We sell home appliances online and want a robot vacuum cleaner and mop with a charging dock.
Buyers return robots that get stuck, miss the dock or arrive damaged.

1. Volume is 200,000 sets a year. The works cost aim is 95 euros for robot and dock.
2. It vacuums and wipes hard floors and short carpet, maps rooms by itself, also in the dark, and doesn't fall down stairs.
3. It goes under furniture 110 mm off the floor, and can turn round on the spot between legs 390 mm apart. The robot weighs at most 3.8 kg.
4. It crosses 20 mm door sills and cleans at 0.25 m/s or more.
5. One pass cleans a track at least 130 mm wide. On one side it sweeps right up to the skirting.
6. It runs for 2 hours at standard suction, rated 14.4 V and 22.8 W. Full suction is 2,000 Pa, noise at most 65 dB.
7. It holds at least 450 ml of dust and 130 ml of water. The dust is emptied without turning the robot over.
8. It feels furniture at up to 45 degrees either side of straight ahead, with under 5 N.
9. It charges within 5 hours, even when it arrives 50 mm off to one side. The dock takes up at most 90 mm from the wall with its plug in, and nothing a child can touch is live.
10. Use our stock adapter: 19 V, 1.3 A, angled 5.5 x 2.1 mm plug.
11. In its carton it survives a 0.8 m drop. Wear parts go out by post, and the owner fits each with one screw at most. Our workshop swaps a failed drive as a unit.
12. The maker is a plastics moulder that assembles by hand with electric screwdrivers. Its toolroom builds moulds with straight pulls and side slides, but no unscrewing or collapsing cores.

## Design

**What the rooms ask of it**

1. **Energy.** 22.8 W for 2 h is 45.6 Wh. Four 3.2 Ah cells in series hold 14.4 × 3.2 = 46.1 Wh. That is only 1% more, with no reserve for cut-off or ageing; more cells would cost mass and money.

2. **Sill.** Empty, at 3.45 kg, the robot weighs 34 N, so a wheel carries 17 N at most. On the edge of a 20 mm sill, a 70 mm wheel has a lever of √(35² − 15²) = 31.6 mm and needs 0.54 N m. A 50 mm wheel would meet the edge only 5 mm below its axle, almost as a wall.

**A body that can always turn**

3. **Round, with the wheels on its diameter.** A square front brings the mouth nearer the wall, but at 350 mm wide its corners would sweep a 495 mm circle. The round body measures 350.6 mm over bumper band and charging contacts, and turns within 352 mm. A brush at the front right corner sweeps a 78 mm radius and reaches 3.9 mm past the body's side.

4. **A laser on the deck.** A camera is flatter but fails in the dark. The laser looks out through a 6.5 mm slot under a fixed cap on three 4 mm posts. Its rotor gets power by coils and sends data by light, so no wire twists. The cap's top is at 100 mm.

**Dust forward, water behind**

5. **The bin lifts out from above, under a hinged lid.** A drawer at the rear would take the place of the charging contacts and the fan. Air runs from roller to bin, filter, fan and slots in the rear wall. Before the filter the bin holds about 182.8 × (44.6 × 21.8 + 33.4 × 58) mm³ = 530 ml, less some 30 ml for recesses and lid.

6. **The roller head floats.** It hinges 46 mm ahead of the roller, and its weight keeps the brush on the floor. A thin silicone fold joins it to the bin. Blades and bristles show over 147 mm.

7. **The tank slides on from the rear.** Felt wicks feed the cloth. A pump would give control but adds cost. Without a valve, flow depends on the cloth being wiped dry.

**Drives at this price**

8. **Brushed motors and moulded acetal gears.** Brushless wheel motors would last longer, but cost more; only the fan, at 18,000 rpm, is brushless. The side brush uses the wheel drive's first pinion and first two gears again. Figures below assume 95% efficiency per gear stage.

| Axis | Needed, peak | Available |
|---|---|---|
| Wheel, 64.7:1 | 0.57 N m, laden | 13.3 mN m at 0.8 A × 64.7 × 0.81 = 0.70 |
| Roller, 7.8:1 | 0.15 N m | 23 mN m at 2 A × 7.8 × 0.90 = 0.16 |
| Side brush, 24.2:1 | 0.15 N m | 8.6 mN m at 0.5 A × 24.2 × 0.86 = 0.18 |
| Laser, belt 6.2:1 | 0.012 N m | 2.7 mN m at stall on 5 V × 6.2 = 0.017 |
| Fan | 0.010 N m running, at 18,000 rpm = 19 W | bought unit takes 30 W |

   Three wheel stages instead of four would give only 0.28 N m. In the last stage, 0.70 N m puts 54.7 N on teeth of module 0.8 and 4 mm face: about 57 MPa with a form factor of 0.3, against some 65 MPa short-term for acetal.

9. **Sprung wheel arms.** Each arm is 62 mm long and drops the wheel 25 mm. The spring pulls 0.87 N/mm × 26 mm = 23 N at a 28.5 mm lever, so about 10.5 N at the tyre. The robot therefore rests on its upper stops, with the bottom cover 10 mm off the floor, while the caster carries under 13 N. A ball bearing and a plain hole in the arm's cover hold the acetal axle. Standing, it bends at 17 N × 6 mm / 16.7 mm³ = 6 MPa where it enters the hub. A tenfold shock would use up its strength, so the carton must carry the body and not the wheels.

**Touching furniture and finding home**

10. **The bumper floats on four posts in fan-shaped windows.** A single slide would feel only a straight blow. It travels 3.5 mm, also aslant up to 45 degrees, and each side has its own switch. Four cliff sensors look down. The front pair is 134 mm ahead of the axle, and braking from 0.3 m/s at 1 m/s² takes 45 mm.

11. **Two long contact bars, one above the other.** Side-by-side pads would miss or swap poles when the robot arrives off line. The 168 mm strips meet 24 mm contacts, which allows about 70 mm each way. Reflectors at the laser's height and four infrared beams guide it in. The dock's board switches the supply on only when it finds the robot. A groove in the back takes the angled plug.

**Materials and making**

- Shells, bumper, tank and dock are ABS; chassis and turret cap are PC-ABS. Walls are mostly 2.4 mm, the chassis 3 mm, with 0.6 degrees of draft. At 200,000 a year moulding pays for its tools.
- Gear cases and wheel arms are PA6-GF30, for stiff shaft centres. Wheel hoods and fan mount are PBT-GF30. The bin is clear PC.
- Side slides form undercuts; thread-forming screws in plain cored holes need no unscrewing cores.
- Tyres, roller blades and side brush are moulded over their inserts.
- Contacts, bumper spring and dock weights are stamped; foams, felt and cloth are die cut; the caster stem is cold headed.
- Motors, fan, battery, laser head, sensors, switches, bearings, pins, belt, filter, bristles and screws are bought.

**Cables**

The main board lies across the front. Battery and roller head plug into sockets from below. Wheel leads leave beside the arm's pivot, where they hardly move, and lie in loops, so a module drops out far enough to unplug. The front sensor's loop leaves the bumper free.

**Assembly and service**

1. Fit sensors, speaker, bumper switches, bumper spring and caster to the chassis.
2. Screw in the side drive; put in each wheel module from below with three screws.
3. Fit fan mount, fan, duct seal, sockets and main board, then the bin.
4. Hang on the bumper. Build up the top shell with laser unit, buttons, panel and lid, plug in its leads and close it with twelve screws from below.
5. From below, fit bumper strip, roller head, battery with its door, bottom cover and side brush; slide on the tank. With the bin lifted out, button the duct seal into the roller head.
6. Build the dock from its front half backwards; snap on its top.

For service, a wheel module comes out after the tank, the side brush, the bottom cover and its own three screws.

The battery has a door of its own in the bottom cover; without it, the pack would lie behind the side brush and the cover's eight screws. One screw holds the door at the rear, and two tongues hook over the cover at the front. The side brush stays on and is only turned aside. If the carton stops the 215 g pack at 100 times gravity, it pushes with 211 N: 87 N on the screw, 62 N on each tongue and about 35 MPa in the door, against some 50 MPa for PC-ABS.

**Check against the brief**

- Size: met, 350.6 mm across for legs 390 mm apart, and 100 mm high under 110 mm; only the soft side brush reaches further, with its arms to a 365 mm circle and its bristles beyond.
- Mass: not shown. The estimate of 3.45 kg is only 9% under the 3.8 kg allowed; a complete robot must be weighed.
- Sill: missed until the tread is settled. With 0.25 kg of water and dust the climb takes 0.57 N m, all that the drive would give at 0.65 A, so the wheels' current limit is 0.8 A, for 0.70 N m. Friction alone would have to be 31.6/15 = 2.1. The climb relies on nose ramps, tread lugs and a run-up, and the lugs must hook over the edge, at a depth to be found on a real sill. The same trial must show that the last teeth, at 57 MPa, outlast many such climbs, since acetal's 65 MPa holds only short-term.
- Speed: met, 0.27 m/s against 0.25, at 0.15 N m per wheel and the 12 V of a nearly empty pack.
- Track: met, 147 mm against 130. Skirting: to be tested. The bristles reach only 3.9 mm past the side, so the robot must follow the wall that closely.
- Short carpet: to be tested. The wet cloth can't lift, so the owner must first slide off the tank. Mapping: the laser needs no daylight, but the software is still to be proved in real rooms.
- Running time: not shown. 46.1/22.8 = 2.02 h leaves 1% for cell tolerance and cut-off, and nothing for ageing. It needs fuller cells of the same size, such as 3.5 Ah for 50.4 Wh, which aren't in the model yet, and a run-down test. At full suction it is 46.1/42.8 = 1.1 h.
- Suction: the fan is rated 2,000 Pa; at the mouth, to be tested. Noise: to be tested.
- Dust: met, about 500 ml against 450, lifted out from above. Water: met, about 150 ml to the brim against 130. A wet cloth can still dampen the floor under a parked robot; this stays open until a valve in the tank or a mat at the dock is chosen, and the model has neither.
- Bumper angle: met, 45 degrees. Bumper force: to be tested.
- Stairs: missed. The caster runs about 10 mm behind the front sensors, so in a stop from full speed it rolls over the edge, while the drive wheels stay on the floor. The robot must stop before the caster gets there: with the sensors further forward, which takes room from the bumper, and braking as sharp as a trial of the tyres allows. Neither this change nor the tread's is in the model below yet; both hold up its release. No sensor looks down at the rear, so it may reverse only over floor it has just crossed.
- Dock: met, 80 mm deep of 90 allowed, and about 70 mm of side error against 50; plug fit to be tried with the adapter. Touch safety: open. The idle strips still carry a 2 mA probe; its voltage must be set, the cut-off tested, and the client asked whether such a probe counts as live.
- Charging: 3.2 Ah at 1 A takes 3.2 h, or 3.5 h with the 3.5 Ah cells, plus the tapering end; to be tested.
- Carton drop: to be tested. The turret cap clears the rotor by only 1.8 mm at its middle and 1.1 mm at the rotor's edge, so packing must press on the deck. The battery door must hold the pack in the same test.
- Wear parts: met. The battery's door and the side brush have one screw each; roller, filter and cloth have none.
- Drive swap: met. Wheel modules and roller head come out from below; the side drive comes out upward, only after the tank, the side brush, the bottom cover, the top shell, the bumper and the main board. Four screws of its own hold its gear cover to the gear case, since a loose one would stay behind and spill the gears. The cover lies on the chassis floor, so the screws' heads stand in holes there.
- Toolroom limits: no moulded threads, so no unscrewing cores. Whether straight pulls and side slides free every undercut isn't shown; the toolroom must go through the pieces one by one.
- Hand assembly: open. Screwdrivers don't weld the tank, press in bearings or solder; the maker must say who does.
- Cost: not costed; tools, mouldings, bought parts and labour must be priced against the 95 euros before release. Brushed motors, shared gears and a tank without a pump serve it.

design.py (build123d, millimetres) builds the pieces and their assembly, and ends with product, the parts list, where each made piece names the folder of its shop programs. Its other words: bodies: what moves as one, the first standing still; joins: how the copies of a body hold; joints: a tree, each at 0 in the pose drawn; stops: copies that meet at the end of a range; couples: gears, screws, belts and cables; followers: pushed along until they touch; rolls: how it runs on the floor; springs: their two ends; cables: drawn only; order: each copy with the way it comes from, and how far; show: about six seconds of the product at work; along: threaded on before the wire is fixed; beside: lies by the product; bends: pressed aside as the other moves; limbs: a latch, tab or flap that bends as part of its piece; yearly: how many are made in a year; spec: the ratings, loads, sizes and flows of such a product; drives: what moves each axis; tools: tool points with their payload. Part 1 of 4:

FILE: design.py
"""Robot vacuum cleaner and mop with laser turret, standing at its charging dock. The robot faces -y; +x is its left."""

import math
from functools import cache

from build123d import *


# ---- Moulding
WALL, FRAME_WALL, RIB = 2.4, 3, 2  # shell, bumper and hoods; chassis; its ribs
DRAFT = 0.6  # degrees
SLOPE = math.tan(math.radians(DRAFT))
PRESS, SHAFT_PRESS, PIN_PRESS = 0.09, 0.06, 0.02  # interference of bearings and stems; on motor shafts; of gear pins, which case and cover shut in
PLAY = 0.2  # on the diameter of what is only located
PILOT, CLEAR, BOSS_D = 2.3, 3.2, 6.4  # for 2.9 thread-forming screws
SMALL_PILOT, SMALL_CLEAR, SMALL_BOSS_D = 1.7, 2.4, 4.8  # for 2.2 thread-forming screws
STIFF_PILOT, SMALL_STIFF_PILOT = 2.5, 1.9  # the same in stiff and glass-filled plastics
HOOK_W, HOOK_T, BARB = 6, 1.5, 0.6  # snap hooks

# ---- Outside of the robot
BODY_R, WALL_LEAN = 174.3, 2  # radius at the waist; the wall leans in above it
SKIRT_Z, WAIST_Z, RIM_Z = 22, 29.5, 81
DECK_Z, TOP_Z, PANEL_R = 79.4, 82, 164
GAP = 4  # between bumper and rear wall
BAND_H, BAND_OUT, BAND_ARC = 11, 1, 64  # rubbing band: height, how far it stands out, half its arc
TRIM_R, TRIM_Z = (163, 170.1), (76.8, 78.6)  # inner and outer edge of the rose-gold rim
SEAM_Y, SEAM = -53, 0.8  # the lid's seam runs through the turret's axis
CAP_R, CAP_Z, CAP_TOP, COLLAR_R = 37.5, 88.5, 100, 39.5
OPENING_R, SURROUND_R = 41.5, 48
BUTTON_Y, BUTTON_D, LIGHT_RING_D = (-115, -138.5), 16.4, 20
WINDOW_L, WINDOW_H, WINDOW_Z = 46, 22, 56.5
PORT_D, PORT_Y, PORT_Z = 24, -44, 47
BRUSH_AT, BRUSH_R, BRUSH_TURN = (-100.2, -98.2), 78, 182
VENT_X, VENT_Z = (((70, 96), (99, 113)), ((70, 82), (85, 113))), (41, 46, 51, 56, 61, 66)  # exhaust slots: long and short ones take turns from row to row
CONTACT_PANEL, PANEL_SEAM = (65, 35, 73.4), (0.6, 0.4)  # seam round the contacts in the rear wall: half its width, foot and head; its width and depth
LIP_R, LIP_H = 24, 2.2  # finger lip at the lid's rear edge
POST_W, POST_IN, POST_BLEND = 4, 34, 1.2  # the turret cap's posts: width, inner radius and the blends at their ends
CONTACT_Z, CONTACT_L, CONTACT_H, CONTACT_T, CONTACT_Y = (42, 68.5), 24, 7, 0.4, 174.9  # charging contacts
LEG_W, LEG_PLAY, CLIP_R, FOLD_R, FOLD_L = 3.2, 0.15, 1.2, 0.4, 2.8  # the legs of a contact pass through slots and are folded in behind its seat
CONTACT_LAND = 169.8  # ribs inside the rear wall that the legs are folded onto

# ---- Dock
DOCK_AT = (-8, 216.5)
DOCK_W, DOCK_D, DOCK_H, DOCK_TOP_T, FOOT_H = 264, 78, 130, 3, 1.5
PANE_Z, PANE_END, PANE_T, PANE_R = (79, 125.5), 14, 1.5, 2.5
RECESS_L, RECESS_H, RECESS_BEVEL, STRIP_L, STRIP_H, STRIP_SUNK = 186, 17, 1.2, 168, 8, 0.25
LAMP_Y, LAMP_W = -9, 2.4
LAMP_TAPER = 8  # a finger can't push the window in
DOCK_WALL, DOCK_TRAVEL = 3, 3
DOCK_SCREWS = [(x, z) for x in (-108, 108) for z in (18, 66, 112)]
DOCK_SPRING_X, DOCK_SPRING_L, DOCK_SPRING_D = 55, 24, 8
DOCK_BOARD_Z, DOCK_BOARD_X, DOCK_BOARD_OUT, DOCK_PEG, BEACON_X = 102, 40, 24, (33, 3), (-54, -12, 12, 54)
BEACON_HOLE, BEACON_SHIFT = 12, 5  # each hole stands outward of its lamp and shades it from the middle: a left and a right zone
TARGET, TARGET_X = (24, 9, 0.2), (-56, -18, 18, 56)  # reflectors behind the window, at the laser's height: the robot backs in by their pattern
WEIGHT, WEIGHT_Z, WEIGHT_X, WEIGHT_HOLE = (170, 24, 3), 18, 60, 4.5  # behind the front wall, where they hold the dock against the robot's push
JACK_AT, GROOVE = (82, 42), (70, 16, 16)  # groove in the back for the adapter's angled plug and its lead: start, height and depth

# ---- Chassis
FLOOR_Z, GROUND_Z = 14, 10  # underside of the chassis and of the bottom cover
FLOOR_TOP, DECK_UNDER, COVER_TOP = FLOOR_Z + FRAME_WALL, DECK_Z - 2.8, GROUND_Z + 2.6
FLOOR_R, NOSE_SHIFT = 162, 5  # the front half stands back for the bumper
LEDGE_Z, POST_Z, POST_FLOOR = (73, 75), 72.8, 3.5
BUMP, BUMP_FAN = 3.5, 45  # bumper travel, in any direction up to this angle from straight back
GUIDE_POSTS = [(s * x, y) for x, y in ((36, -128), (153, -10)) for s in (1, -1)]
SHELL_POSTS = GUIDE_POSTS + [(s * x, y) for x, y in ((152, 46), (110, 62), (126, 94), (50, 150)) for s in (1, -1)]
COVER_SCREWS = [(s * x, y) for x, y in ((22, -57), (76, -57), (47, -122), (90, -122)) for s in (1, -1)]
STRIP_SCREW_R, STRIP_ANGLES = 171, [-90 + s * a for a in (19, 38, 54, 85) for s in (1, -1)]
SILL_Z, SILL_ARC = 20.6, 17  # a 20 mm sill passes under this height to the nose ramps; half the arc over which the bumper's strip is relieved for it
BAY_X, BAY_Y, BAY_Z = 94.5, (-46.4, 36), 49  # roller bay
WELL_Y, WELL_Z = (-8.6, 92.1), DECK_UNDER - 0.2  # bin well
BATTERY, BATTERY_Y = (70, 37.4, 37.4), -85.5  # four 18650 cells, two by two
BATTERY_ROOF, CUSHION_T = COVER_TOP + BATTERY[2] + 1, 1.5  # the foam is squeezed by a third
DOOR_SCREW, DOOR_TONGUE = (0, -57), (3, 1.1)  # battery door: its one screw; reach and thickness of the tongues that lie over the bottom cover
CASTER_Y, CASTER_D, CASTER_W, TRAIL, CUP_Z, CASTER_TOP = -131, 22, 14, 6, 19, 30.5
CLIFF = (14, 7)
CLIFFS = [((s * 64, -134.5), s * 25.5) for s in (1, -1)] + [((s * 150.7, -26), 90) for s in (1, -1)]
SPEAKER_AT, SPEAKER_D = (66, -98), 28
LEAF_POSTS, LEAF_Z, LEAF_Y, LEAF_T, LEAF_H, LEAF_ROOT = [(24, -149), (-24, -149)], 26, -155.5, 0.3, 8, 30  # bumper spring
BUMP_SWITCH, BUMP_SWITCH_Z, STRIKER_AT = (46, -139), 38, 19  # its lever faces the front corner; where the striker meets the lever
SWITCH_PITCH, SWITCH_T, LEVER_HINGE, LEVER_L = 6.5, 5.8, (-5.4, 5.3), 24  # 13 x 6 microswitch with a long lever
LEVER_FREE, LEVER_PRESSED, LEVER_END = 15, 6.5, 2.5  # it trips at 12 degrees, 2.3 mm before it gets to where the dropped wheel holds it
BOARD_T, BOARD_Z, BOARD_R = 1.6, 56, 151  # main board
BOARD_X, BOARD_FRONT, BOARD_Y, BOARD_EAR_Y = 104, -143, -98, -83  # its edges
BOARD_SCREWS = [(33, -103), (-33, -103), (77, -122), (-77, -122), (0, -139)]
KEY_BOARD_Z, KEY_SCREWS, KEY_TRAVEL = 70, [(15, -126), (-15, -126)], 0.25  # button board
KEY_FLOAT = 0.4  # room over the buttons' flanges, so that no tolerance holds a key down

# ---- Wheel modules
WHEEL_D, WHEEL_W, HUB_D, TREAD_LUGS = 70, 18, 60, 24
TYRE_GAP, ARM_FLOAT = 2.4, 0.5  # from the tyre to the hood, and from each shoulder of the arm to its wall
ARM_X, ARM_R, PIVOT_Z, WHEEL_DROP = 126.5, 17, 32, 25
STAGES = [(0.5, 12, 36), (0.6, 14, 36), (0.6, 14, 44), (0.8, 12, 32)]  # module, pinion, wheel: 64.7 to 1
ROLLER_STAGES = [(0.6, 12, 48), (0.8, 17, 33)]  # 7.8 to 1
SHIFT, BACKLASH = 0.3, 0.16  # in modules
CASE_T, CASE_H, PLANE_A, PLANE_B, END_PLAY = 2.5, 11.6, (3.1, 6.6), (7.5, 11), 0.15  # gear cases
PIN_D, PIN_L, MOTOR_SEAT = 2, 12, 2  # ISO 2338 gear pins; floor under the motor's screws
ARM_PIN_PLAY = 0.1  # in the arm's cover, which goes over three pins at once
ARM_SCREWS = [(x, s * y) for x, y in ((9, 13.6), (53.2, 14.2)) for s in (1, -1)]
SLEEVE_D, STUB_D, HORN_H, HORN_W, VANE_H = 29, 8, 28.5, 8, 34.5
VANE_SLOT = (HORN_H - 1, HORN_H + 2.4)  # the spring's hook passes through the vane and round the horn, and swings in this slot
HOOD_X, HOOD_Y, HOOD_R = (102.5, 145.4), (-82.4, 40.4), 164.4
MODULE_SCREWS, HOOD_SCREWS = [(126, -86), (112, 44.5), (136, 44.5)], [(116, -84.6), (124, 42.6)]  # the module into the chassis, from below; the hood onto its frame
EAR_D, SPIGOT_D, MODULE_PLAY, TOWER_TOP = (9.4, 5.4), 5.6, 0.3, PIVOT_Z + 11.4  # ears for these screws; the frame's spigots locate the hood
HOOD_SLOT = 0.4  # the hood's rear holes are slotted so far each way, since it shrinks differently from its frame
SPRING_D, SPRING_WIRE, SPRING_END_Y = 7.5, 1, 22
SIDE_SCREWS = [(21, 20.5), (49, 20.5), (39, -20.5)]  # from the side brush's axis
SIDE_CASE_SCREWS = [(x, s * y) for x, y in ((9, 13.6), (33, 13.3)) for s in (1, -1)]  # from the side motor's axis; they hold the gear cover

# ---- Roller head
ROLLER_AT, ROLLER_D, CORE_D, CORE_X = (8, 19), 40, 22, (-84, 70)  # blades and bristles are bent 1 mm by the floor
HEAD_X, HEAD_Z, HEAD_TILT = (-92.5, 77), 6, 16  # the gear train rises forward by HEAD_TILT degrees
FLOAT_AT, FLOAT_PIN_D, FLOAT_DOWN, FLOAT_UP = (-38, 19), 5, 2, 7.4  # the head rests on its brush, and follows the floor both ways
HEAD_SCREWS = [(32, 19), (26, 36)]
SPOUT_X, SPOUT_Y, SPOUT_Z = 36, (11, 26), 42.6
SPOUT_MOUTH, SPOUT_LIP_T, DUCT_HOLE = -1, 1.4, 7  # the duct seal is buttoned into a lip of the spout and a hole in the bay's roof; their edges lie so far out from the spout's outline
GUARD_HOOKS, STOP_LUGS, STOP_PADS = (-45, 20), (-68, -8), (-68, 52)

# ---- Bin, fan, tank
BIN_X, BIN_Y, BIN_Z, BIN_STEP, BIN_WALL = 93.4, (-4.6, 87), (FLOOR_TOP, 77), (40, 53.2), 2
FILTER_X, FILTER_Z, FILTER_Y, BIN_SPRUE = 62, 22, (76.4, 84.2), (0, 58)
FAN_AT, FAN_D, FAN_Z, MOUNT_Z, THROAT_X = (0, 128), 66, 46, 42, 40
FAN_EARS = [(39 * math.cos(math.radians(a)), 39 * math.sin(math.radians(a))) for a in (-35, 45, 135)]
MOUNT_SCREWS = [(52, 104), (50, 134), (-66, 112)]
TANK_R, TANK_Y, TANK_X, TANK_Z, TANK_WALL, TANK_RAMP = 161, 43, 120, (3.4, FLOOR_Z), 1.8, 12  # 150 ml; its front is a ramp for sills
RAIL_X, RAIL_Y, RAIL_Z, LEDGES = (126.3, 129.3, 131.3), (51.5, 85), (10.2, 12), ((58, 68), (78, 85))  # the tank slides on from the rear
FILLER_AT, WICKS = (70, 110), [(50, 70), (-50, 70)]
TAPES = [(70, 100), (-70, 100), (0, 132), *[(x, 67) for x in (92, 0, -92)]]  # the front row holds the pad's leading edge

# ---- Laser unit, lid hinges
TRAY_X, TRAY_Y, TRAY_CUT, TRAY_Z = 67, 42.5, 18, 64.2  # eight-sided recess in the deck
CAP_SCREWS = [(44, 30), (-44, 30), (44, -30), (-44, -30), (-58, 0)]
SCANNER_SCREWS = [(27, 30), (-27, 30), (27, -30), (-27, -30)]
SCANNER_Z, SCANNER_MOTOR_X, ROTOR_D, ROTOR_TOP = 68, 47, 64, 96
BELT_D, BELT_Z, BELT_PITCH_D, INDEX_TEETH = 1.5, 74.5, (62, 10), 15
ROTOR_SCREWS = [(26.5 * math.cos(math.radians(a)), 26.5 * math.sin(math.radians(a))) for a in (30, 150, 270)]
HINGE_X, HINGE_AT, HINGE_W, HINGE_T, HINGE_PIN_D = 86, (-68, 76.5), 12, 3, 4
HINGE_SCREW_Y, HINGE_NECK, HINGE_FOOT = (-44, -38, -32), (16.7, 20.7), 4.9
PANEL_SCREWS = [(s * HINGE_X + side * 12, -47.5) for s in (1, -1) for side in (1, -1)]  # under the lid, on both sides of its stops
TAB_W, TAB_Y, TAB_Z = 7.6, (-58, -43.5), (DECK_UNDER - 3.2, DECK_UNDER)  # the front panel's tabs for them
PANEL_HOOKS, PANEL_GRIP = [(s * x, y) for x, y in ((58, -138), (108, -104), (136, -70)) for s in (1, -1)], 10
TRIM_PEG_R, TRIM_PEG_D, TRIM_PEG_PLAY, TRIM_ANGLES = 167, 2.5, 0.5, (12, 44, 75, 105, 136, 168)

# ---- Places worked out from the sizes above
def axes_of(stages):
    """Distance of each shaft of a train in line from the motor's."""
    return [sum(m * (a + b) / 2 for m, a, b in stages[:k]) for k in range(len(stages) + 1)]


def polar(r, angle):
    return r * math.cos(math.radians(angle)), r * math.sin(math.radians(angle))


def wall_r(z, inset=0):
    """Radius of the robot's side wall, or of a face that lies inset from it."""
    return BODY_R - (z - WAIST_Z) * math.tan(math.radians(WALL_LEAN)) - inset


SHAFTS, ROLLER_SHAFTS = axes_of(STAGES), axes_of(ROLLER_STAGES)
ARM_L, AXLE_Z, COVER_OUT = SHAFTS[-1], WHEEL_D / 2, CASE_H + CASE_T
ARM_RISE = math.degrees(math.asin((AXLE_Z - PIVOT_Z) / ARM_L))
ARM_DROP = ARM_RISE + math.degrees(math.asin((PIVOT_Z + WHEEL_DROP - AXLE_Z) / ARM_L))
PIVOT_Y = -polar(ARM_L, ARM_RISE)[0]
ROOF_Z, BAY_TOP = AXLE_Z + ARM_R, BAY_Z + FRAME_WALL
HORN_X = ARM_X + CASE_H - 2
SPRING_Z = PIVOT_Z + HORN_H
SPRING_START_Y = PIVOT_Y + HORN_W / 2 - (HORN_H - SPRING_D / 2) * math.tan(math.radians(ARM_RISE))
SPRING_L = SPRING_END_Y - SPRING_START_Y
LEVER_TIP = [LEVER_HINGE[0] + LEVER_L, LEVER_HINGE[1] + polar(LEVER_L, LEVER_PRESSED)[1] + 0.15]
LIFT_SWITCH_Z = ROOF_Z + WALL + 3


def horn_back(z):
    """Where the horn's rear face stands at the height z, with the wheel fully dropped."""
    lean = math.radians(ARM_DROP - ARM_RISE)
    return PIVOT_Y + HORN_W / 2 / math.cos(lean) + (z - PIVOT_Z) * math.tan(lean)


LIFT_SWITCH = (ARM_X + 3 - LEVER_TIP[0], horn_back(LIFT_SWITCH_Z + 4.5) + LEVER_TIP[1])  # it trips in the last fifth of the wheel's drop
BUMP_TURN = 270 - BUMP_FAN - LEVER_FREE
BUMP_LEVER = Location((*BUMP_SWITCH, 0), BUMP_TURN) * Location((*LEVER_HINGE, 0), LEVER_FREE)
STRIKER = [tuple((BUMP_LEVER * Pos(STRIKER_AT, out)).position)[:2] for out in (1, 20)]  # the rib trips its switch after 1.1 mm, or 1.6 mm straight back
STRIP_SCREWS = [polar(STRIP_SCREW_R, a) for a in STRIP_ANGLES]
ROLLER_MOTOR_AT = (ROLLER_AT[0] - polar(ROLLER_SHAFTS[-1], HEAD_TILT)[0], ROLLER_AT[1] + polar(ROLLER_SHAFTS[-1], HEAD_TILT)[1])
HEAD_PLANE = Plane((HEAD_X[1], *ROLLER_MOTOR_AT), x_dir=(0, *polar(1, -HEAD_TILT)), z_dir=(1, 0, 0))
SIDE_PLANE = Plane((BRUSH_AT[0] + SHAFTS[3], BRUSH_AT[1], FLOOR_TOP + COVER_OUT), x_dir=(-1, 0, 0), z_dir=(0, 0, -1))
DOCK_PLANE = Plane((*DOCK_AT, 0), x_dir=(1, 0, 0), z_dir=(0, -1, 0))
ARM_PLANES = [Plane((s * ARM_X, PIVOT_Y, PIVOT_Z), x_dir=(0, *polar(1, ARM_RISE)), z_dir=(s, 0, 0)) for s in (1, -1)]
PORT_ANGLE = 180 - math.degrees(math.asin(PORT_Y / wall_r(PORT_Z, WALL)))
PANEL_EDGE = (SEAM_Y - SEAM / 2 - HINGE_AT[0], DECK_Z - HINGE_AT[1])  # the open lid's hinges stop on it
LID_OPEN = 90 + math.degrees(math.atan2(*PANEL_EDGE[::-1]) - math.asin(HINGE_T / 2 / math.hypot(*PANEL_EDGE)))
STRIP_OUT = DOCK_AT[1] - CONTACT_Y - CONTACT_T  # the dock's strips touch the robot's contacts
SCAN_Z = (TOP_Z + CAP_Z) / 2


# ---- Sketches and features that many pieces share
def rect(x0, x1, y0, y1, r=0):
    with BuildSketch() as sketch:
        with Locations(((x0 + x1) / 2, (y0 + y1) / 2)):
            RectangleRounded(abs(x1 - x0), abs(y1 - y0), r) if r else Rectangle(abs(x1 - x0), abs(y1 - y0))
    return sketch.sketch


def discs(points, d):
    with BuildSketch() as sketch:
        with Locations(*[tuple(p) for p in points]):
            Circle(d / 2)
    return sketch.sketch


def disc(d, x=0, y=0):
    return discs([(x, y)], d)


def ring(outer_d, inner_d, x=0, y=0):
    return disc(outer_d, x, y) - disc(inner_d, x, y)


def slot(a, b, width):
    with BuildSketch() as sketch:
        SlotCenterPoint(((a[0] + b[0]) / 2, (a[1] + b[1]) / 2), tuple(b), width)
    return sketch.sketch


def outline(*points):
    area = sum(a[0] * b[1] - a[1] * b[0] for a, b in zip(points, points[1:] + points[:1]))
    with BuildSketch() as sketch:
        Polygon(*(points if area > 0 else points[::-1]), align=None)
    return sketch.sketch


def pear(r0, x1, r1):
    """Outline round two circles, at the origin and at x1."""
    lean = math.degrees(math.acos((r0 - r1) / x1))
    (ax, ay), (bx, by) = polar(r0, lean), polar(r1, lean)
    with BuildSketch() as sketch:
        with BuildLine():
            ThreePointArc((ax, ay), (-r0, 0), (ax, -ay))
            Line((ax, -ay), (x1 + bx, -by))
            ThreePointArc((x1 + bx, -by), (x1 + r1, 0), (x1 + bx, by))
            Line((x1 + bx, by), (ax, ay))
        make_face()
    return sketch.sketch


def together(sketches):
    first, *rest = sketches
    return first + rest if rest else first


def prism(sketch, z0, z1, angle=DRAFT, on=Plane.XY):
    """The sketch, true to size at z0 and drawn in by the draft angle toward z1."""
    way = 1 if z1 > z0 else -1
    with BuildPart() as body:
        extrude(Pos(0, 0, z0) * sketch, abs(z1 - z0), dir=(0, 0, way))
    solids = body.solids()
    if angle:
        neutral = Plane((0, 0, z0), z_dir=(0, 0, way))
        solids = [s.draft([f for f in s.faces() if abs(f.normal_at().Z) < 0.01], neutral, angle) for s in solids]
    return Part() + [s.moved(on.location) for s in solids]


def pad(sketch, z0, z1, angle=DRAFT, on=Plane.XY):
    add(prism(sketch, z0, z1, angle, on))


def pocket(sketch, z0, z1, angle=DRAFT, on=Plane.XY):
    add(prism(sketch, z0, z1, angle, on), mode=Mode.SUBTRACT)


def turned(*points, arc=360, start=0):
    """A profile of (radius, z) revolved about z."""
    with BuildPart() as body:
        revolve(Plane.XZ.rotated((0, 0, start)) * outline(*points), Axis.Z, arc)
    return body.part


def pilots(points, z0, z1, d=PILOT):
    """Cored holes for thread-forming screws, with a lead-in at z0."""
    way = 1 if z1 > z0 else -1
    pin = turned((0, z0), (d / 2 + 0.3, z0), (d / 2, z0 + way * 0.4), (d / 2 - SLOPE * abs(z1 - z0), z1), (0, z1))
    add([Pos(x, y) * pin for x, y in points], mode=Mode.SUBTRACT)


def bearing_seat(d, mouth, floor, x=0):
    """Seat of a ball bearing: a lead-in, then the length that grips."""
    r, grip = (d - PRESS) / 2, floor + math.copysign(2.9, mouth - floor)
    add(Pos(x, 0) * turned((0, mouth), (r + 0.2, mouth), (r, grip), (r, floor), (0, floor)), mode=Mode.SUBTRACT)


def hook(grip, ramp=0, width=HOOK_W):
    """Snap hook that rises along z from the origin; its barb points to +y and catches at grip. With a ramp under the barb it pulls off by hand."""
    tip, root = grip + 2.6, -grip * SLOPE
    with BuildPart() as finger:
        extrude(Plane.YZ * outline((root, 0), (-ramp * SLOPE, grip - ramp), (BARB, grip), (BARB - 0.01, grip + 0.5), (-0.25, tip), (0.1 - HOOK_T, tip), (root - HOOK_T, 0)), width / 2, both=True)
        add(prism(rect(-width / 2, width / 2, -3, 3), 0, tip), mode=Mode.INTERSECT)
    return finger.part


def under_barb(grip, below, out=BARB, width=HOOK_W):
    """The room that the mould's steel takes under a hook's barb."""
    return prism(rect(-width / 2, width / 2, 0, out), grip, -below, -DRAFT)


def hook_at(point, rises, faces):
    return Plane(point, x_dir=Vector(faces).cross(Vector(rises)), z_dir=rises).location


def gear(module, teeth, shift, turn=0):
    """Involute outline, 20 degrees; a tooth stands at the angle turn."""
    pressure, r = math.radians(20), module * teeth / 2
    base, root, tip = r * math.cos(pressure), r - module * (1.25 - shift), r + module * (1 + shift)
    involute = lambda a: math.tan(a) - a
    half = lambda q: math.degrees((math.pi / 2 + 2 * shift * math.tan(pressure) - BACKLASH / 2) / teeth + involute(pressure) - involute(math.acos(min(base / q, 1))))
    foot = max(base, root) if base > root + 0.08 else root
    flank = (foot, foot + 0.42 * (tip - foot), tip)
    edges = []
    for k in range(teeth):
        a, pitch = turn + 360 * k / teeth, 360 / teeth
        up, down = [polar(q, a - half(q)) for q in flank], [polar(q, a + half(q)) for q in flank[::-1]]
        floor = [polar(root, a + half(foot)), polar(root, a + pitch / 2), polar(root, a + pitch - half(foot))]
        edges += [Edge.make_three_point_arc(*up), Edge.make_three_point_arc(up[2], polar(tip, a), down[0]), Edge.make_three_point_arc(*down), Edge.make_three_point_arc(*floor)]
        if foot > root:
            edges += [Edge.make_line(down[2], floor[0]), Edge.make_line(polar(root, a - half(foot)), up[0])]
    return Sketch() + Face(Wire(edges))


def pinion_of(stage):
    return gear(stage[0], stage[1], SHIFT)


def wheel_of(stage):
    """Its gap faces the pinion, which lies at -x."""
    return gear(stage[0], stage[2], -SHIFT, 180 + 180 / stage[2])


# ---- Shell, bumper and covers
def wall_profile():
    """Side wall from the skirt over the rim to the ledge that carries the trim."""
    rim = wall_r(RIM_Z)
    return [(wall_r(LEDGE_Z[0], WALL), LEDGE_Z[0]), (wall_r(SKIRT_Z, WALL), SKIRT_Z), (BODY_R - 0.6, SKIRT_Z), (BODY_R - 0.1, SKIRT_Z + 0.6), (BODY_R, WAIST_Z),
            (rim, RIM_Z - 0.4), (rim - 0.4, RIM_Z), (rim - 1.6, RIM_Z), (rim - 2, RIM_Z - 0.4), (TRIM_R[1] + 0.1, LEDGE_Z[1])]


def half_space(side):
    """All that lies before (-1) or behind (1) the gap; its face is drafted from the waist."""
    edge = lambda z: side * (GAP / 2 + abs(z - WAIST_Z) * SLOPE)
    return prism(outline((edge(0), 0), (side * 200, 0), (side * 200, 100), (edge(100), 100), (edge(WAIST_Z), WAIST_Z)), -200, 200, 0, Plane.YZ)


def shell_room(top=LEDGE_Z[0]):
    """The room inside the side wall, up to the ledge or on to the deck."""
    step = [(TRIM_R[0] - 2.6, LEDGE_Z[0]), (TRIM_R[0] - 2.7, top)] if top > LEDGE_Z[0] else []
    return turned((0, 0), (wall_r(0, WALL), 0), (wall_r(LEDGE_Z[0], WALL), LEDGE_Z[0]), *step, (0, top))


def octagon(grow=0):
    x, y, c = TRAY_X + grow, TRAY_Y + grow, TRAY_CUT + 0.6 * grow
    return outline((x, c - y), (x, y - c), (x - c, y), (c - x, y), (-x, y - c), (-x, c - y), (c - x, -y), (x - c, -y))


def at_turret(points):
    return [(x, y + SEAM_Y) for x, y in points]


def panel_tabs(grow):
    return together([rect(x - TAB_W / 2 - grow, x + TAB_W / 2 + grow, TAB_Y[0] - grow, TAB_Y[1] + grow) for x, _ in PANEL_SCREWS])


def panel_hooks():
    return [hook_at((x, y, DECK_Z), (0, 0, -1), (math.copysign(1, x), 0, 0)) for x, y in PANEL_HOOKS]


@cache
def make_top_shell():
    hinge_y, hinge_z = HINGE_AT
    with BuildPart() as shell:
        add(turned((0, DECK_UNDER), (TRIM_R[0] - 2.7, DECK_UNDER), (TRIM_R[0] - 2.6, LEDGE_Z[0]), *wall_profile(), (TRIM_R[0] - 0.3, LEDGE_Z[1]), (TRIM_R[0] - 0.4, DECK_Z), (0, DECK_Z), arc=180))
        add(half_space(1), mode=Mode.INTERSECT)
        pad(disc(2 * (FLOOR_R - 2), 0, NOSE_SHIFT - 2) & rect(-200, 200, -200, GAP), DECK_UNDER, DECK_Z, 0)  # front of the deck
        # recess for the laser unit
        pad(Pos(0, SEAM_Y) * octagon(WALL), DECK_UNDER, TRAY_Z - WALL)
        pocket(Pos(0, SEAM_Y) * octagon(), DECK_Z, TRAY_Z)
        pad(discs(at_turret(CAP_SCREWS), BOSS_D), TRAY_Z, LEDGE_Z[1])
        pad(discs(at_turret(SCANNER_SCREWS), BOSS_D), TRAY_Z, SCANNER_Z)
        pad(discs(at_turret(SCANNER_SCREWS), BOSS_D), TRAY_Z - WALL, TRAY_Z - 5, 0)
        pilots(at_turret(CAP_SCREWS), LEDGE_Z[1], TRAY_Z - WALL)
        pilots(at_turret(SCANNER_SCREWS), SCANNER_Z, TRAY_Z - 5)
        pocket(disc(56, 0, SEAM_Y) + slot((0, SEAM_Y), (SCANNER_MOTOR_X, SEAM_Y), 28), TRAY_Z - WALL, TRAY_Z, 0)
        # bosses for the chassis screws and the button board; the shoulders hold the bumper's guides down
        pad(discs(SHELL_POSTS, BOSS_D), DECK_UNDER, POST_Z)
        pad(discs(GUIDE_POSTS, 12), DECK_UNDER, LEDGE_Z[1] + 0.2, 0)
        pad(discs(KEY_SCREWS, BOSS_D), DECK_UNDER, KEY_BOARD_Z)
        pilots(SHELL_POSTS, POST_Z, DECK_Z)
        pilots(KEY_SCREWS, KEY_BOARD_Z, DECK_Z - 1.5)
        # hinge seats; seats for the front panel's tabs and sleeves for its hooks
        pad(panel_tabs(2.2), DECK_UNDER, TAB_Z[0] - 2)
        pad(discs(PANEL_SCREWS, BOSS_D), TAB_Z[0] - 2, TAB_Z[0] - 7)
        pocket(panel_tabs(0.2), DECK_Z, TAB_Z[0])
        pilots(PANEL_SCREWS, TAB_Z[0], TAB_Z[0] - 7)
        for x in (HINGE_X, -HINGE_X):
            pad(rect(x - HINGE_W / 2 - 6, x + HINGE_W / 2 + 6, hinge_y - 6.4, hinge_y + 4.2), DECK_UNDER, hinge_z - 4.2)
            pocket(rect(x - HINGE_W / 2 - 0.4, x + HINGE_W / 2 + 0.4, hinge_y - 4, HINGE_SCREW_Y[-1] + 5), DECK_Z, TAB_Z[0] - 2)
            add(hinge_seat(x), mode=Mode.SUBTRACT)
        for place in panel_hooks():
            pad(rect(-5.2, 5.2, -4.4, 2), DECK_Z - DECK_UNDER, PANEL_GRIP, on=Plane(place))
            pocket(rect(-3.4, 3.4, -2.6, 0.15), 0, PANEL_GRIP, on=Plane(place))
        # openings for the bin and the buttons
        pocket(rect(-BAY_X, BAY_X, WELL_Y[0] + FRAME_WALL, WELL_Y[1] - FRAME_WALL, 1), DECK_UNDER, DECK_Z, 0)
        pocket(discs([(0, y) for y in BUTTON_Y], BUTTON_D + 2.2), DECK_UNDER, DECK_Z, 0)
        pocket(disc(LIGHT_RING_D + 3.2, 0, BUTTON_Y[1]), DECK_Z, DECK_Z - 1.2, 0)
        pocket(discs([polar(TRIM_PEG_R, a) for a in TRIM_ANGLES], TRIM_PEG_D), *LEDGE_Z, 0)
        # rear wall: seats and slots for the charging contacts, exhaust slots
        rear = Plane((0, 0, 0), x_dir=(-1, 0, 0), z_dir=(0, 1, 0))
        half, high = seat_half(CONTACT_L), CONTACT_H / 2 + 0.2
        pad(together([rect(s * (half - FOLD_L), s * half, CONTACT_LAND, BODY_R - 2.2) for s in (1, -1)]), CONTACT_Z[0] - high, LEDGE_Z[0], 0)
        for z in CONTACT_Z:
            pad(rect(-half, half, z - high, z + high), wall_r(z, 1.5), CONTACT_Y, 0, rear)
            add(rear.location * Pos(0, z, CONTACT_Y) * clip_slots(half, 8), mode=Mode.SUBTRACT)
        pocket(together([slot((s * a + s, z), (s * b - s, z), 2.4) for s in (1, -1) for k, z in enumerate(VENT_Z) for a, b in VENT_X[k % 2]]), 172, 122, 0, rear)
        (x, foot, head), (width, depth) = CONTACT_PANEL, PANEL_SEAM
        seam = rect(-x, x, foot, head, 4) - rect(width - x, x - width, foot + width, head - width, 4 - width)
        add(prism(seam, 150, 180, 0, rear) - cone(depth, 80), mode=Mode.SUBTRACT)
    return shell.part


def seat_half(length):
    return length / 2 - CONTACT_T - LEG_PLAY


def clip_slots(half, depth):
    """Slots for a contact's legs; the seat between them has its face on z = 0 and chamfers under the bends."""
    high = LEG_W / 2 + 0.2
    slit = prism(outline((half - 0.8, 0), (half, -0.8), (half, -depth), (half + 1.4, -depth), (half + 1.4, 1), (half - 0.8, 1)), -high, high, 0, Plane.XZ)
    return slit + slit.mirror(Plane.YZ)


def hinge_seat(x):
    y, z = HINGE_AT
    r = HINGE_PIN_D / 2 + 0.12
    return prism(disc(2 * r, y, z) + outline((y - r, z), (y + r, z), (y + r + 0.1, DECK_Z), (y - r - 0.1, DECK_Z)), x - HINGE_W / 2 - 4, x + HINGE_W / 2 + 4, 0, Plane.YZ)


def rubbing_band():
    """Raised band with round ends, crowned at the waist."""
    h = BAND_H / 2
    upper = [(BAND_OUT, 0), (BAND_OUT - 0.2, h - 0.9), (-0.1, h - 0.1), (-1, h)]
    with BuildPart() as band:
        add(turned(*[(BODY_R + r, WAIST_Z + z) for r, z in upper[::-1]], *[(BODY_R + r, WAIST_Z - z) for r, z in upper[1:]], arc=2 * BAND_ARC + 6, start=-93 - BAND_ARC))
        for side in (1, -1):
            angle = -90 + side * BAND_ARC
            end = Plane((*polar(BODY_R, angle), WAIST_Z), x_dir=(*polar(side, angle + 90), 0), z_dir=(*polar(1, angle), 0))
            pocket(rect(0, 20, -10, 10) - disc(BAND_H + 0.3), -3, 3, 0, end)
    return band.part


def window_outline(grow=0):
    return slot((WINDOW_H / 2 - WINDOW_L / 2, WINDOW_Z), (WINDOW_L / 2 - WINDOW_H / 2, WINDOW_Z), WINDOW_H + 2 * grow)


def guide_window(grow=0):
    """Fan-shaped window round a post. The spring seats the post in its point; a blow from any side drives the bumper back along a flank."""
    play = 0.25
    with BuildSketch() as window:
        add(disc(2 * (BUMP - 2 * play)) & sector(-90 - BUMP_FAN, -90 + BUMP_FAN))
        offset(amount=BOSS_D / 2 + play + grow)
    return Pos(0, -play - 0.02) * window.sketch


@cache
def make_bumper():
    with BuildPart() as ribs:
        pad(discs(STRIP_SCREWS, SMALL_BOSS_D - 0.4), SKIRT_Z, LEDGE_Z[0], -DRAFT)
        pad(together([slot(*[(s * x, y) for x, y in STRIKER], 1.4) for s in (1, -1)]), BUMP_SWITCH_Z, LEDGE_Z[0], -DRAFT)  # strikers for the two switches
        add(turned((0, 0), (wall_r(0, 1), 0), (wall_r(80, 1), 80), (0, 80)), mode=Mode.INTERSECT)
    with BuildPart() as bumper:
        add(turned((TRIM_R[0] - 0.6, LEDGE_Z[0]), *wall_profile(), (TRIM_R[0] - 0.6, LEDGE_Z[1]), arc=180, start=180))
        add(half_space(-1), mode=Mode.INTERSECT)
        add([rubbing_band(), ribs.part])
        # guides that float on four of the shell's bosses
        for side in (1, -1):
            (x, y), (flank, flank_y) = GUIDE_POSTS[0], GUIDE_POSTS[2]
            pad(Pos(side * x, y) * guide_window(3) + rect(side * (x - 9), side * (x + 9), -163, y), *LEDGE_Z, 0)
            pad(rect(side * (flank - 9), side * (flank + 12), flank_y - BUMP - 6.5, flank_y + 6.5, 2), *LEDGE_Z, 0)
        pocket(together([Pos(x, y) * guide_window() for x, y in GUIDE_POSTS]), *LEDGE_Z, 0)
        pocket(discs([polar(TRIM_PEG_R, 180 + a) for a in TRIM_ANGLES], TRIM_PEG_D), *LEDGE_Z, 0)
        pilots(STRIP_SCREWS, SKIRT_Z, SKIRT_Z + 9, SMALL_PILOT)
        pocket(window_outline(), 176, 166, 1, Plane.XZ)
        port = Plane((*polar(wall_r(PORT_Z), PORT_ANGLE), PORT_Z), z_dir=(*polar(1, PORT_ANGLE), 0))
        add(port.location * turned((0, 2), (PORT_D / 2 + 2.8, 2), (PORT_D / 2 - 0.4, -4), (0, -4)), mode=Mode.SUBTRACT)
    return bumper.part


@cache
def make_bumper_strip():
    low = SKIRT_Z - 3.4
    with BuildPart() as strip:
        add(turned((160, low), (BODY_R - 3.6, low), (BODY_R - 0.9, SKIRT_Z - 0.6), (BODY_R - 0.9, SKIRT_Z), (160, SKIRT_Z), arc=178, start=181))
        corners = disc(2 * (HOOD_R + BUMP + 0.4)) & (sector(-33, -22) + sector(-158, -147))  # room for the wheel modules
        pocket(disc(2 * 169, 0, NOSE_SHIFT - 0.5) + corners - discs(STRIP_SCREWS, 7.4), SKIRT_Z, low, -1)
        pocket(together([rect(s * (NOSE_RAMP_X - 4.1), s * (NOSE_RAMP_X + 4.1), NOSE_RAMP[0][0] - BUMP - 0.3, -150) for s in (1, -1)]), SKIRT_Z, low, -1)  # room for the nose ramps
        pocket(sector(-90 - SILL_ARC, -90 + SILL_ARC), low, SILL_Z)
        pocket(discs(STRIP_SCREWS, 4.6), low, SKIRT_Z - 1.6, 0)
        pocket(discs(STRIP_SCREWS, SMALL_CLEAR), low, SKIRT_Z, 0)
    return strip.part


@cache
def make_rim_trim():
    (inner, outer), (low, high) = TRIM_R, TRIM_Z
    with BuildPart() as trim:
        add(turned((inner, LEDGE_Z[1]), (outer, LEDGE_Z[1]), (outer - 0.1, high), (outer - 0.7, high), (inner + 0.1, low), arc=180))
        add(prism(outline((GAP / 2 + 0.5, 70), (200, 70), (200, 90), (GAP / 2 + 0.9, 90)), -200, 200, 0, Plane.YZ), mode=Mode.INTERSECT)
        pad(discs([polar(TRIM_PEG_R, a) for a in TRIM_ANGLES], TRIM_PEG_D - TRIM_PEG_PLAY), LEDGE_Z[1], LEDGE_Z[0], 0)
    return trim.part


def front_of_seam(grow):
    """The front panel's side of the seam, with the ring round the turret."""
    with BuildSketch() as front:
        add(rect(-200, 200, -200, SEAM_Y + grow))
        add(disc(2 * (SURROUND_R + grow), 0, SEAM_Y))
        fillet([v for v in front.vertices() if abs(v.X) < 100 and abs(v.Y - SEAM_Y - grow) < 0.01], 5 - grow)
    return front.sketch


@cache
def make_front_panel():
    with BuildPart() as panel:
        with BuildSketch(Plane.XY.offset(DECK_Z)):
            Circle(PANEL_R)
            add(front_of_seam(-SEAM / 2), mode=Mode.INTERSECT)
        extrude(amount=TOP_Z - DECK_Z)
        chamfer(panel.faces().sort_by(Axis.Z)[-1].edges(), 0.3)
        add(Pos(0, SEAM_Y) * turned((0, DECK_Z), (OPENING_R - 1, DECK_Z), (OPENING_R - 0.9, DECK_Z + 1), (OPENING_R, TOP_Z), (0, TOP_Z)), mode=Mode.SUBTRACT)
        pocket(disc(BUTTON_D + 0.6, 0, BUTTON_Y[0]) + disc(LIGHT_RING_D + 0.3, 0, BUTTON_Y[1]), DECK_Z, TOP_Z, 0)
        add([place * hook(PANEL_GRIP) for place in panel_hooks()])
        edge = SEAM_Y - SEAM / 2
        step = prism(outline((TAB_Y[0] - 1, DECK_Z), (edge, DECK_Z), (edge + 0.3, TAB_Z[1]), (0, TAB_Z[1]), (0, TAB_Z[0]), (TAB_Y[0] - 1, TAB_Z[0])), -150, 150, 0, Plane.YZ)
        add(prism(panel_tabs(0), DECK_Z, TAB_Z[0]) & step)
        pocket(discs(PANEL_SCREWS, CLEAR), *TAB_Z, 0)
        keeper = DECK_Z - HINGE_AT[1] - HINGE_PIN_D / 2 - 0.15  # ribs that keep the hinge pins in their seats
        pad(together([rect(s * (HINGE_X + x), s * (HINGE_X + x + 2), HINGE_AT[0] - 1.5, HINGE_AT[0] + 1.5) for s in (1, -1) for x in (-HINGE_W / 2 - 3.2, HINGE_W / 2 + 1.2)]), DECK_Z, DECK_Z - keeper, 0)
    return panel.part


def lip_swell(z):
    """Low dome on the level z, at the lid's rear edge."""
    with BuildPart() as swell:
        with BuildSketch(Plane.XZ):
            with BuildLine():
                Polyline((LIP_R, z), (0, z), (0, z + LIP_H))
                TangentArc((0, z + LIP_H), (LIP_R, z), tangent=(1, 0))
            make_face()
        revolve(axis=Axis.Z)
    return Pos(0, PANEL_R + 2) * Rot(0, 0, 90) * swell.part


@cache
def make_lid():
    screws = [(x, y) for x in (HINGE_X, -HINGE_X) for y in HINGE_SCREW_Y]
    with BuildPart() as lid:
        with BuildSketch(Plane.XY.offset(DECK_Z)):
            Circle(PANEL_R)
            add(front_of_seam(SEAM / 2), mode=Mode.SUBTRACT)
        extrude(amount=TOP_Z - DECK_Z)
        chamfer(lid.faces().sort_by(Axis.Z)[-1].edges(), 0.3)
        add(lip_swell(TOP_Z) & prism(disc(2 * PANEL_R - 0.6), TOP_Z, TOP_Z + LIP_H, 0))
        add(lip_swell(DECK_Z), mode=Mode.SUBTRACT)
        pad(discs(screws, SMALL_BOSS_D - 0.2), DECK_Z, LEDGE_Z[1])
        pilots(screws, LEDGE_Z[1], TOP_Z - 1.8, SMALL_PILOT)
    return lid.part


@cache
def make_lid_hinge():
    """Swan neck round the hinge axis (z); x points to the rear and y up."""
    top = LEDGE_Z[1] - HINGE_AT[1]
    holes, (inner, outer) = [y - HINGE_AT[0] for y in HINGE_SCREW_Y], HINGE_NECK
    with BuildPart() as hinge:
        neck = (ring(2 * outer, 2 * inner) & rect(-HINGE_T, 30, -30, top)) + rect(-HINGE_T, HINGE_T / 2, -18, -1) + disc(2 * HINGE_T - 0.4) + rect(18, holes[-1] + 3.2, top - HINGE_FOOT, top)
        pad(neck, 0, HINGE_W / 2)
        pad(neck, 0, -HINGE_W / 2)
        r, end = HINGE_PIN_D / 2, HINGE_W / 2 + 3.6
        add(turned((0, -end), (r - 0.4, -end), (r, 0.4 - end), (r, end - 0.4), (r - 0.4, end), (0, end)))
        pocket(discs([(x, 0) for x in holes], SMALL_CLEAR), -top - 1, HINGE_FOOT - top, 0, Plane.XZ)
    return hinge.part


@cache
def make_turret_cap():
    plate = (DECK_UNDER, DECK_Z - 0.2)
    with BuildPart() as cap:
        with BuildSketch(Plane.XZ):
            with BuildLine():
                Polyline((CAP_R - 0.5, CAP_TOP - 1.2), (CAP_R, CAP_Z), (CAP_R - 2, CAP_Z), (CAP_R - 2.4, CAP_TOP - 3), (0, CAP_TOP - 2.2), (0, CAP_TOP))
                TangentArc((0, CAP_TOP), (CAP_R - 0.5, CAP_TOP - 1.2), tangent=(1, 0))
            make_face()
        revolve(axis=Axis.Z)
        fillet([e for e in cap.edges().filter_by(GeomType.CIRCLE) if abs(e.radius - CAP_R + 0.5) < 0.01], 1.2)
        pad(octagon(-0.4), *plate, 0)
        pad(disc(2 * COLLAR_R), plate[1], TOP_Z, 0)
        pocket(disc(2 * CAP_R + 0.8), plate[0], TOP_Z)
        w, b = POST_W / 2, POST_BLEND
        post = prism(outline((POST_IN + 0.2, plate[0]), (COLLAR_R - 0.6, plate[0]), (COLLAR_R - 0.7, TOP_Z), (CAP_R - 0.2, CAP_Z), (CAP_R - 1, CAP_TOP - 2), (POST_IN, CAP_TOP - 2)), -w - b, w + b, 0, Plane.XZ)
        side = [(w, plate[0]), (w + 0.1, CAP_Z - b), (w + 0.4 * b, CAP_Z - 0.3 * b), (w + b, CAP_Z), (w + b, CAP_TOP)]
        foot = [(w + b, TOP_Z), (w + 0.3 * b, TOP_Z + 0.3 * b), (w, TOP_Z + b)]
        across = lambda half, r0: prism(outline(*half, *[(-y, z) for y, z in half[::-1]]), r0, COLLAR_R, 0, Plane.YZ)
        add([Rot(0, 0, a) * (post & (across(side, POST_IN - 1) + across(foot, CAP_R + 0.4))) for a in (270, 30, 150)])
        pocket(disc(BELT_PITCH_D[1] + 4, SCANNER_MOTOR_X, 0), plate[0], plate[0] + 1.2, 0)  # running room over the motor's pulley
        pad(discs(CAP_SCREWS, 9.4), plate[0], LEDGE_Z[1], 0)
        pocket(discs(CAP_SCREWS, 6.2), plate[1], LEDGE_Z[1] + 1.8, 0)
        pocket(discs(CAP_SCREWS, CLEAR), LEDGE_Z[1], plate[1], 0)
    return cap.part


@cache
def make_button():
    r, stem = BUTTON_D / 2, KEY_BOARD_Z + 5
    with BuildPart() as button:
        add(turned((0, stem), (1.6, stem), (1.7, DECK_Z + 0.2), (r - 1.5, DECK_Z + 0.2), (r - 1.4, DECK_Z - 1.4), (r + 0.8, DECK_Z - 1.4), (r + 0.75, DECK_Z - KEY_FLOAT), (r + 0.05, DECK_Z - KEY_FLOAT), (r, TOP_Z), (0, TOP_Z)))
        chamfer(button.faces().sort_by(Axis.Z)[-1].edges(), 0.3)
    return button.part


@cache
def make_light_ring():
    r, bore = LIGHT_RING_D / 2, BUTTON_D / 2 + 0.2
    with BuildPart() as guide:
        revolve(Plane.XZ * outline((bore, DECK_Z), (bore + 0.8, DECK_Z), (bore + 0.8, DECK_Z - 1.2), (r + 1.45, DECK_Z - 1.2), (r + 1.45, DECK_Z), (r, DECK_Z), (r, TOP_Z), (bore, TOP_Z)), Axis.Z)
    return guide.part


def cone(inset, top=72):
    return turned((0, 30), (wall_r(30, inset), 30), (wall_r(top, inset), top), (0, top))


FRONT_SEAT, SIDE_SEAT = 167.4, 164.6  # flat backs of the two sensor windows
FUNNEL_FLOOR = 168.2  # the side window lies at the foot of a black funnel
FRONT_SENSOR, WALL_SENSOR = (34, 15), (20, 13)


@cache
def make_front_window():
    w, h = FRONT_SENSOR
    with BuildPart() as window:
        pad(window_outline(2.5), FRONT_SEAT, 176, 1, Plane.XZ)
        add(cone(WALL), mode=Mode.INTERSECT)
        add(prism(window_outline(-0.25), FRONT_SEAT, 176, DRAFT, Plane.XZ) & cone(0))
        pocket(rect(-w / 2, w / 2, WINDOW_Z - h / 2, WINDOW_Z + h / 2, 5), FRONT_SEAT, FRONT_SEAT + 3, 0, Plane.XZ)
    return window.part


@cache
def make_side_window():
    """Lies behind the bumper's port; built facing -y."""
    w, h = WALL_SENSOR
    with BuildPart() as window:
        pad(disc(PORT_D + 8, 0, PORT_Z), FUNNEL_FLOOR, 176, 1, Plane.XZ)
        add(cone(WALL), mode=Mode.INTERSECT)
        add(prism(disc(PORT_D, 0, PORT_Z), FUNNEL_FLOOR, 176, 1, Plane.XZ) & cone(WALL - 0.6))  # locates it in the port for welding
        pad(disc(PORT_D + 1, 0, PORT_Z), FUNNEL_FLOOR, SIDE_SEAT, 1, Plane.XZ)
        pocket(disc(PORT_D - 4, 0, PORT_Z), FUNNEL_FLOOR, 176, -15, Plane.XZ)
        pocket(rect(-w / 2, w / 2, PORT_Z - h / 2, PORT_Z + h / 2, 3), SIDE_SEAT, SIDE_SEAT + 1.8, 0, Plane.XZ)
    return window.part


def contact_face(length, height, grow=0):
    """What shows of a contact: a strip with round ends, which narrow to its legs."""
    x = length / 2 - CLIP_R - CONTACT_T - height / 2
    return slot((-x, 0), (x, 0), height + 2 * grow) + rect(-length / 2, length / 2, -LEG_W / 2 - grow, LEG_W / 2 + grow)


def open_leg(seat):
    """Length of a contact's legs before they are folded in behind a seat of that depth."""
    return CONTACT_T + seat + math.pi / 2 * (FOLD_R + CONTACT_T / 2) + FOLD_L - 2 * FOLD_R


def staple(length, height, seat, folded=True):
    """A contact: its face lies on z = 0 and its legs point to -z."""
    t, x = CONTACT_T, length / 2
    leg = seat + 2 * t if folded else open_leg(seat)
    with BuildPart() as strip:
        with BuildSketch(Plane.XZ) as section:
            add(rect(-x, x, -leg, 0))
            fillet(section.vertices().group_by(Axis.Y)[-1], CLIP_R + t)
            with BuildSketch(mode=Mode.PRIVATE) as inside:
                add(rect(t - x, x - t, t - leg if folded else -leg - 1, -t))
                fillet(inside.vertices().group_by(Axis.Y)[-1], CLIP_R)
                if folded:
                    fillet(inside.vertices().group_by(Axis.Y)[0], FOLD_R)
            if folded:
                fillet(section.vertices().group_by(Axis.Y)[0], FOLD_R + t)
            add(inside.sketch + rect(t + FOLD_L - x, x - t - FOLD_L, -leg - 1, -1), mode=Mode.SUBTRACT)
        extrude(amount=height / 2, both=True)
        add(prism(contact_face(length, height), 0, -leg, 0), mode=Mode.INTERSECT)
    return strip.part


CONTACT_SEAT = CONTACT_Y - CONTACT_LAND + 0.04


@cache
def make_charging_contact():
    return staple(CONTACT_L, CONTACT_H, CONTACT_SEAT)


# ---- Dock: x across, y up, z toward the robot
DOCK_TOP_Z = DOCK_H - DOCK_TOP_T
DOCK_HOOK_X, DOCK_HOOK_Y, DOCK_HOOK_GRIP = 100, (4, 11.5), 10
PANE_HOOKS, PANE_GRIP = [(x, s) for x in (-75, 0, 75) for s in (1, -1)], 10
DOCK_FEET = [(x, z) for x in (-95, 95) for z in (-30, 30)]
CARRIER_FLANGE = (DOCK_D / 2 - 9, DOCK_D / 2 - 7)
STRIP_SEAT = STRIP_OUT - CONTACT_T - CARRIER_FLANGE[0] + 0.04


def stadium(inset=0):
    return slot((DOCK_D / 2 - DOCK_W / 2, 0), (DOCK_W / 2 - DOCK_D / 2, 0), DOCK_D - 2 * inset)


def dock_form(inset, y0=0, y1=DOCK_H):
    return prism(stadium(inset), -y1, -y0, 0, Plane.XZ)

def dock_half(way):
    """Half of the dock's body as a tray, open toward the seam."""
    with BuildPart() as room:
        add(dock_form(DOCK_WALL))
        add(prism(rect(-150, 150, FOOT_H + WALL, DOCK_TOP_Z - WALL), 0, way * 40), mode=Mode.INTERSECT)
    with BuildPart() as half:
        add(dock_form(0))
        add(prism(rect(-150, 150, FOOT_H, DOCK_TOP_Z), 0, way * 40), mode=Mode.INTERSECT)
        fillet([e for e in half.edges() if e.bounding_box().max.Y < 3 and abs(e.center().Z) > 5], 1.2)
        add(room.part, mode=Mode.SUBTRACT)
        for side in (1, -1):  # sleeves for the hooks of the top
            x0, x1 = side * (DOCK_HOOK_X - 2.6), side * DOCK_HOOK_X
            add(prism(rect(x1 + side * 0.1, x1 + side * 2.1, DOCK_TOP_Z - DOCK_HOOK_GRIP + 0.1, DOCK_TOP_Z - 1), 0, way * 39, -DRAFT) & dock_form(1))
            pocket(rect(x0, x1 + side * 0.1, DOCK_TOP_Z - DOCK_HOOK_GRIP, DOCK_H), 0, way * (DOCK_HOOK_Y[1] + HOOK_W / 2 + 0.2))
    return half.part


def recess(grow, z):
    return slot((RECESS_H / 2 - RECESS_L / 2, z), (RECESS_L / 2 - RECESS_H / 2, z), RECESS_H + 2 * grow)


def pane_band(grow):
    """The room between the window's edges, as seen from the side: its corners are round."""
    (low, high), end = PANE_Z, PANE_END - grow
    with BuildPart() as band:
        add(prism(rect(-150, 150, low - grow, high + grow), end, 42, -DRAFT if grow > 0 else DRAFT))
        fillet(band.edges().filter_by(Axis.X).group_by(Axis.Z)[0], PANE_R + grow)
    return band.part


def pane_hooks():
    return [hook_at((x, sum(PANE_Z) / 2 + s * 17, DOCK_D / 2 - PANE_T), (0, 0, -1), (0, s, 0)) for x, s in PANE_HOOKS]


@cache
def make_dock_front():
    face = DOCK_D / 2
    board = [(s * DOCK_BOARD_X, DOCK_BOARD_Z) for s in (1, -1)]
    with BuildPart() as front:
        add(dock_half(1))
        add(prism(discs(DOCK_SCREWS, BOSS_D), face - 14, 40, -DRAFT) & dock_form(2))
        pad(discs(board, BOSS_D - 0.3), DOCK_BOARD_OUT, face - DOCK_WALL, -DRAFT)
        pegs = [(s * DOCK_PEG[0], DOCK_BOARD_Z) for s in (1, -1)]  # they aim the beacon
        pad(discs(pegs, DOCK_PEG[1] + 1), DOCK_BOARD_OUT, face - DOCK_WALL, -DRAFT)
        pad(discs(pegs, DOCK_PEG[1] - PLAY), DOCK_BOARD_OUT, DOCK_BOARD_OUT - 2, 0)
        for place in pane_hooks():
            pad(rect(-5.2, 5.2, -4.4, 2), DOCK_WALL - PANE_T, PANE_GRIP, on=Plane(place))
        add(pane_band(0.1) - dock_form(PANE_T), mode=Mode.SUBTRACT)  # seat of the window
        for place in pane_hooks():
            pocket(rect(-3.4, 3.4, -2.6, 0.15), 0, PANE_GRIP, on=Plane(place))
        pocket(discs([(x + math.copysign(BEACON_SHIFT, x), DOCK_BOARD_Z) for x in BEACON_X], BEACON_HOLE), face - DOCK_WALL, face, 0)
        w, h, t = TARGET
        pocket(together([cutout((x, SCAN_Z), (w, h), 0.2) for x in TARGET_X]), face - PANE_T - t - 0.1, face, 0)
        pad(discs([(s * WEIGHT_X, WEIGHT_Z) for s in (1, -1)], WEIGHT_HOLE - 0.3), face - DOCK_WALL, face - DOCK_WALL - 2 * WEIGHT[2])  # pegs that locate the weights
        for z in CONTACT_Z:  # guides of the two contact bars
            pad(recess(1.4, z), face - DOCK_WALL, CARRIER_FLANGE[1])
            pocket(recess(0, z), face, CARRIER_FLANGE[1], 3)
            pocket(recess(-0.2, z), face - RECESS_BEVEL - 0.2, face + 0.1, -45)
        pocket(rect(-4, 4, DOCK_TOP_Z - 4, DOCK_H), 0, 2 - LAMP_Y)  # light for the lamp window
        pilots(DOCK_SCREWS, face - 14, face - 6.4)
        pilots(board, DOCK_BOARD_OUT, face - DOCK_WALL - 2)
    return front.part


@cache
def make_dock_back():
    inside = DOCK_WALL - DOCK_D / 2
    seats = [(s * DOCK_SPRING_X, z) for s in (1, -1) for z in CONTACT_Z]
    spring_z = CARRIER_FLANGE[0] - DOCK_SPRING_L
    with BuildPart() as back:
        add(dock_half(-1))
        # screw wells reach across to the front's bosses
        add(prism(discs(DOCK_SCREWS, 10), DOCK_D / 2 - 14, 0, -DRAFT))
        add(prism(discs(DOCK_SCREWS, 10 + 2 * SLOPE * (DOCK_D / 2 - 14)), 0, -40, -DRAFT) & dock_form(1))
        pocket(discs(DOCK_SCREWS, 6.2), DOCK_D / 2 - 14 - 3, -40, -DRAFT)
        pocket(discs(DOCK_SCREWS, CLEAR), DOCK_D / 2 - 14, DOCK_D / 2 - 17, 0)
        # cups that seat the springs and stop the bars
        pad(discs(seats, 12.6), CARRIER_FLANGE[0] - DOCK_TRAVEL, inside, -DRAFT)
        pocket(discs(seats, DOCK_SPRING_D + 1.2), CARRIER_FLANGE[0] - DOCK_TRAVEL, spring_z + 1)
        pocket(discs(seats, DOCK_SPRING_D - PRESS), spring_z + 1, spring_z, 0)  # grips the end coil
        pocket(discs(seats, 8.8), spring_z - 2, -DOCK_D / 2, -DRAFT)
        # groove for the adapter's plug; its lead leaves at the side, so the dock stands flat against the wall
        start, high, deep = GROOVE
        groove = lambda grow: rect(start - grow, 150, JACK_AT[1] - high / 2 - grow, JACK_AT[1] + high / 2 + grow, 4 + grow)
        add(prism(groove(DOCK_WALL), -DOCK_D / 2, inside + deep) & dock_form(1))
        pocket(groove(0), -DOCK_D / 2, deep - DOCK_D / 2)
        pocket(disc(8.2, *JACK_AT), inside + deep, deep - DOCK_D / 2, 0)
    return back.part


def dock_top_hooks():
    return [hook_at((s * DOCK_HOOK_X, y, DOCK_TOP_Z), (0, 0, -1), (s, 0, 0)) for s in (1, -1) for out in DOCK_HOOK_Y for y in (out, -out)]


@cache
def make_dock_top():
    with BuildPart() as top:
        extrude(Plane.XY.offset(DOCK_TOP_Z) * stadium(), DOCK_TOP_T)
        fillet(top.faces().sort_by(Axis.Z)[-1].edges(), 1.2)
        add([place * hook(DOCK_HOOK_GRIP) for place in dock_top_hooks()])
        pocket(slot((-2, LAMP_Y), (2, LAMP_Y), LAMP_W), DOCK_H, DOCK_TOP_Z, LAMP_TAPER)
    return top.part


@cache
def make_dock_lamp_window():
    with BuildPart() as lens:
        pad(slot((-1.8, 0), (1.8, 0), LAMP_W - 0.04), DOCK_TOP_T, 0, LAMP_TAPER)
    return lens.part


@cache
def make_dock_window():
    with BuildPart() as pane:
        add(dock_form(0) - dock_form(PANE_T))
        add(pane_band(-0.2), mode=Mode.INTERSECT)
        add([place * hook(PANE_GRIP) for place in pane_hooks()])
    return pane.part
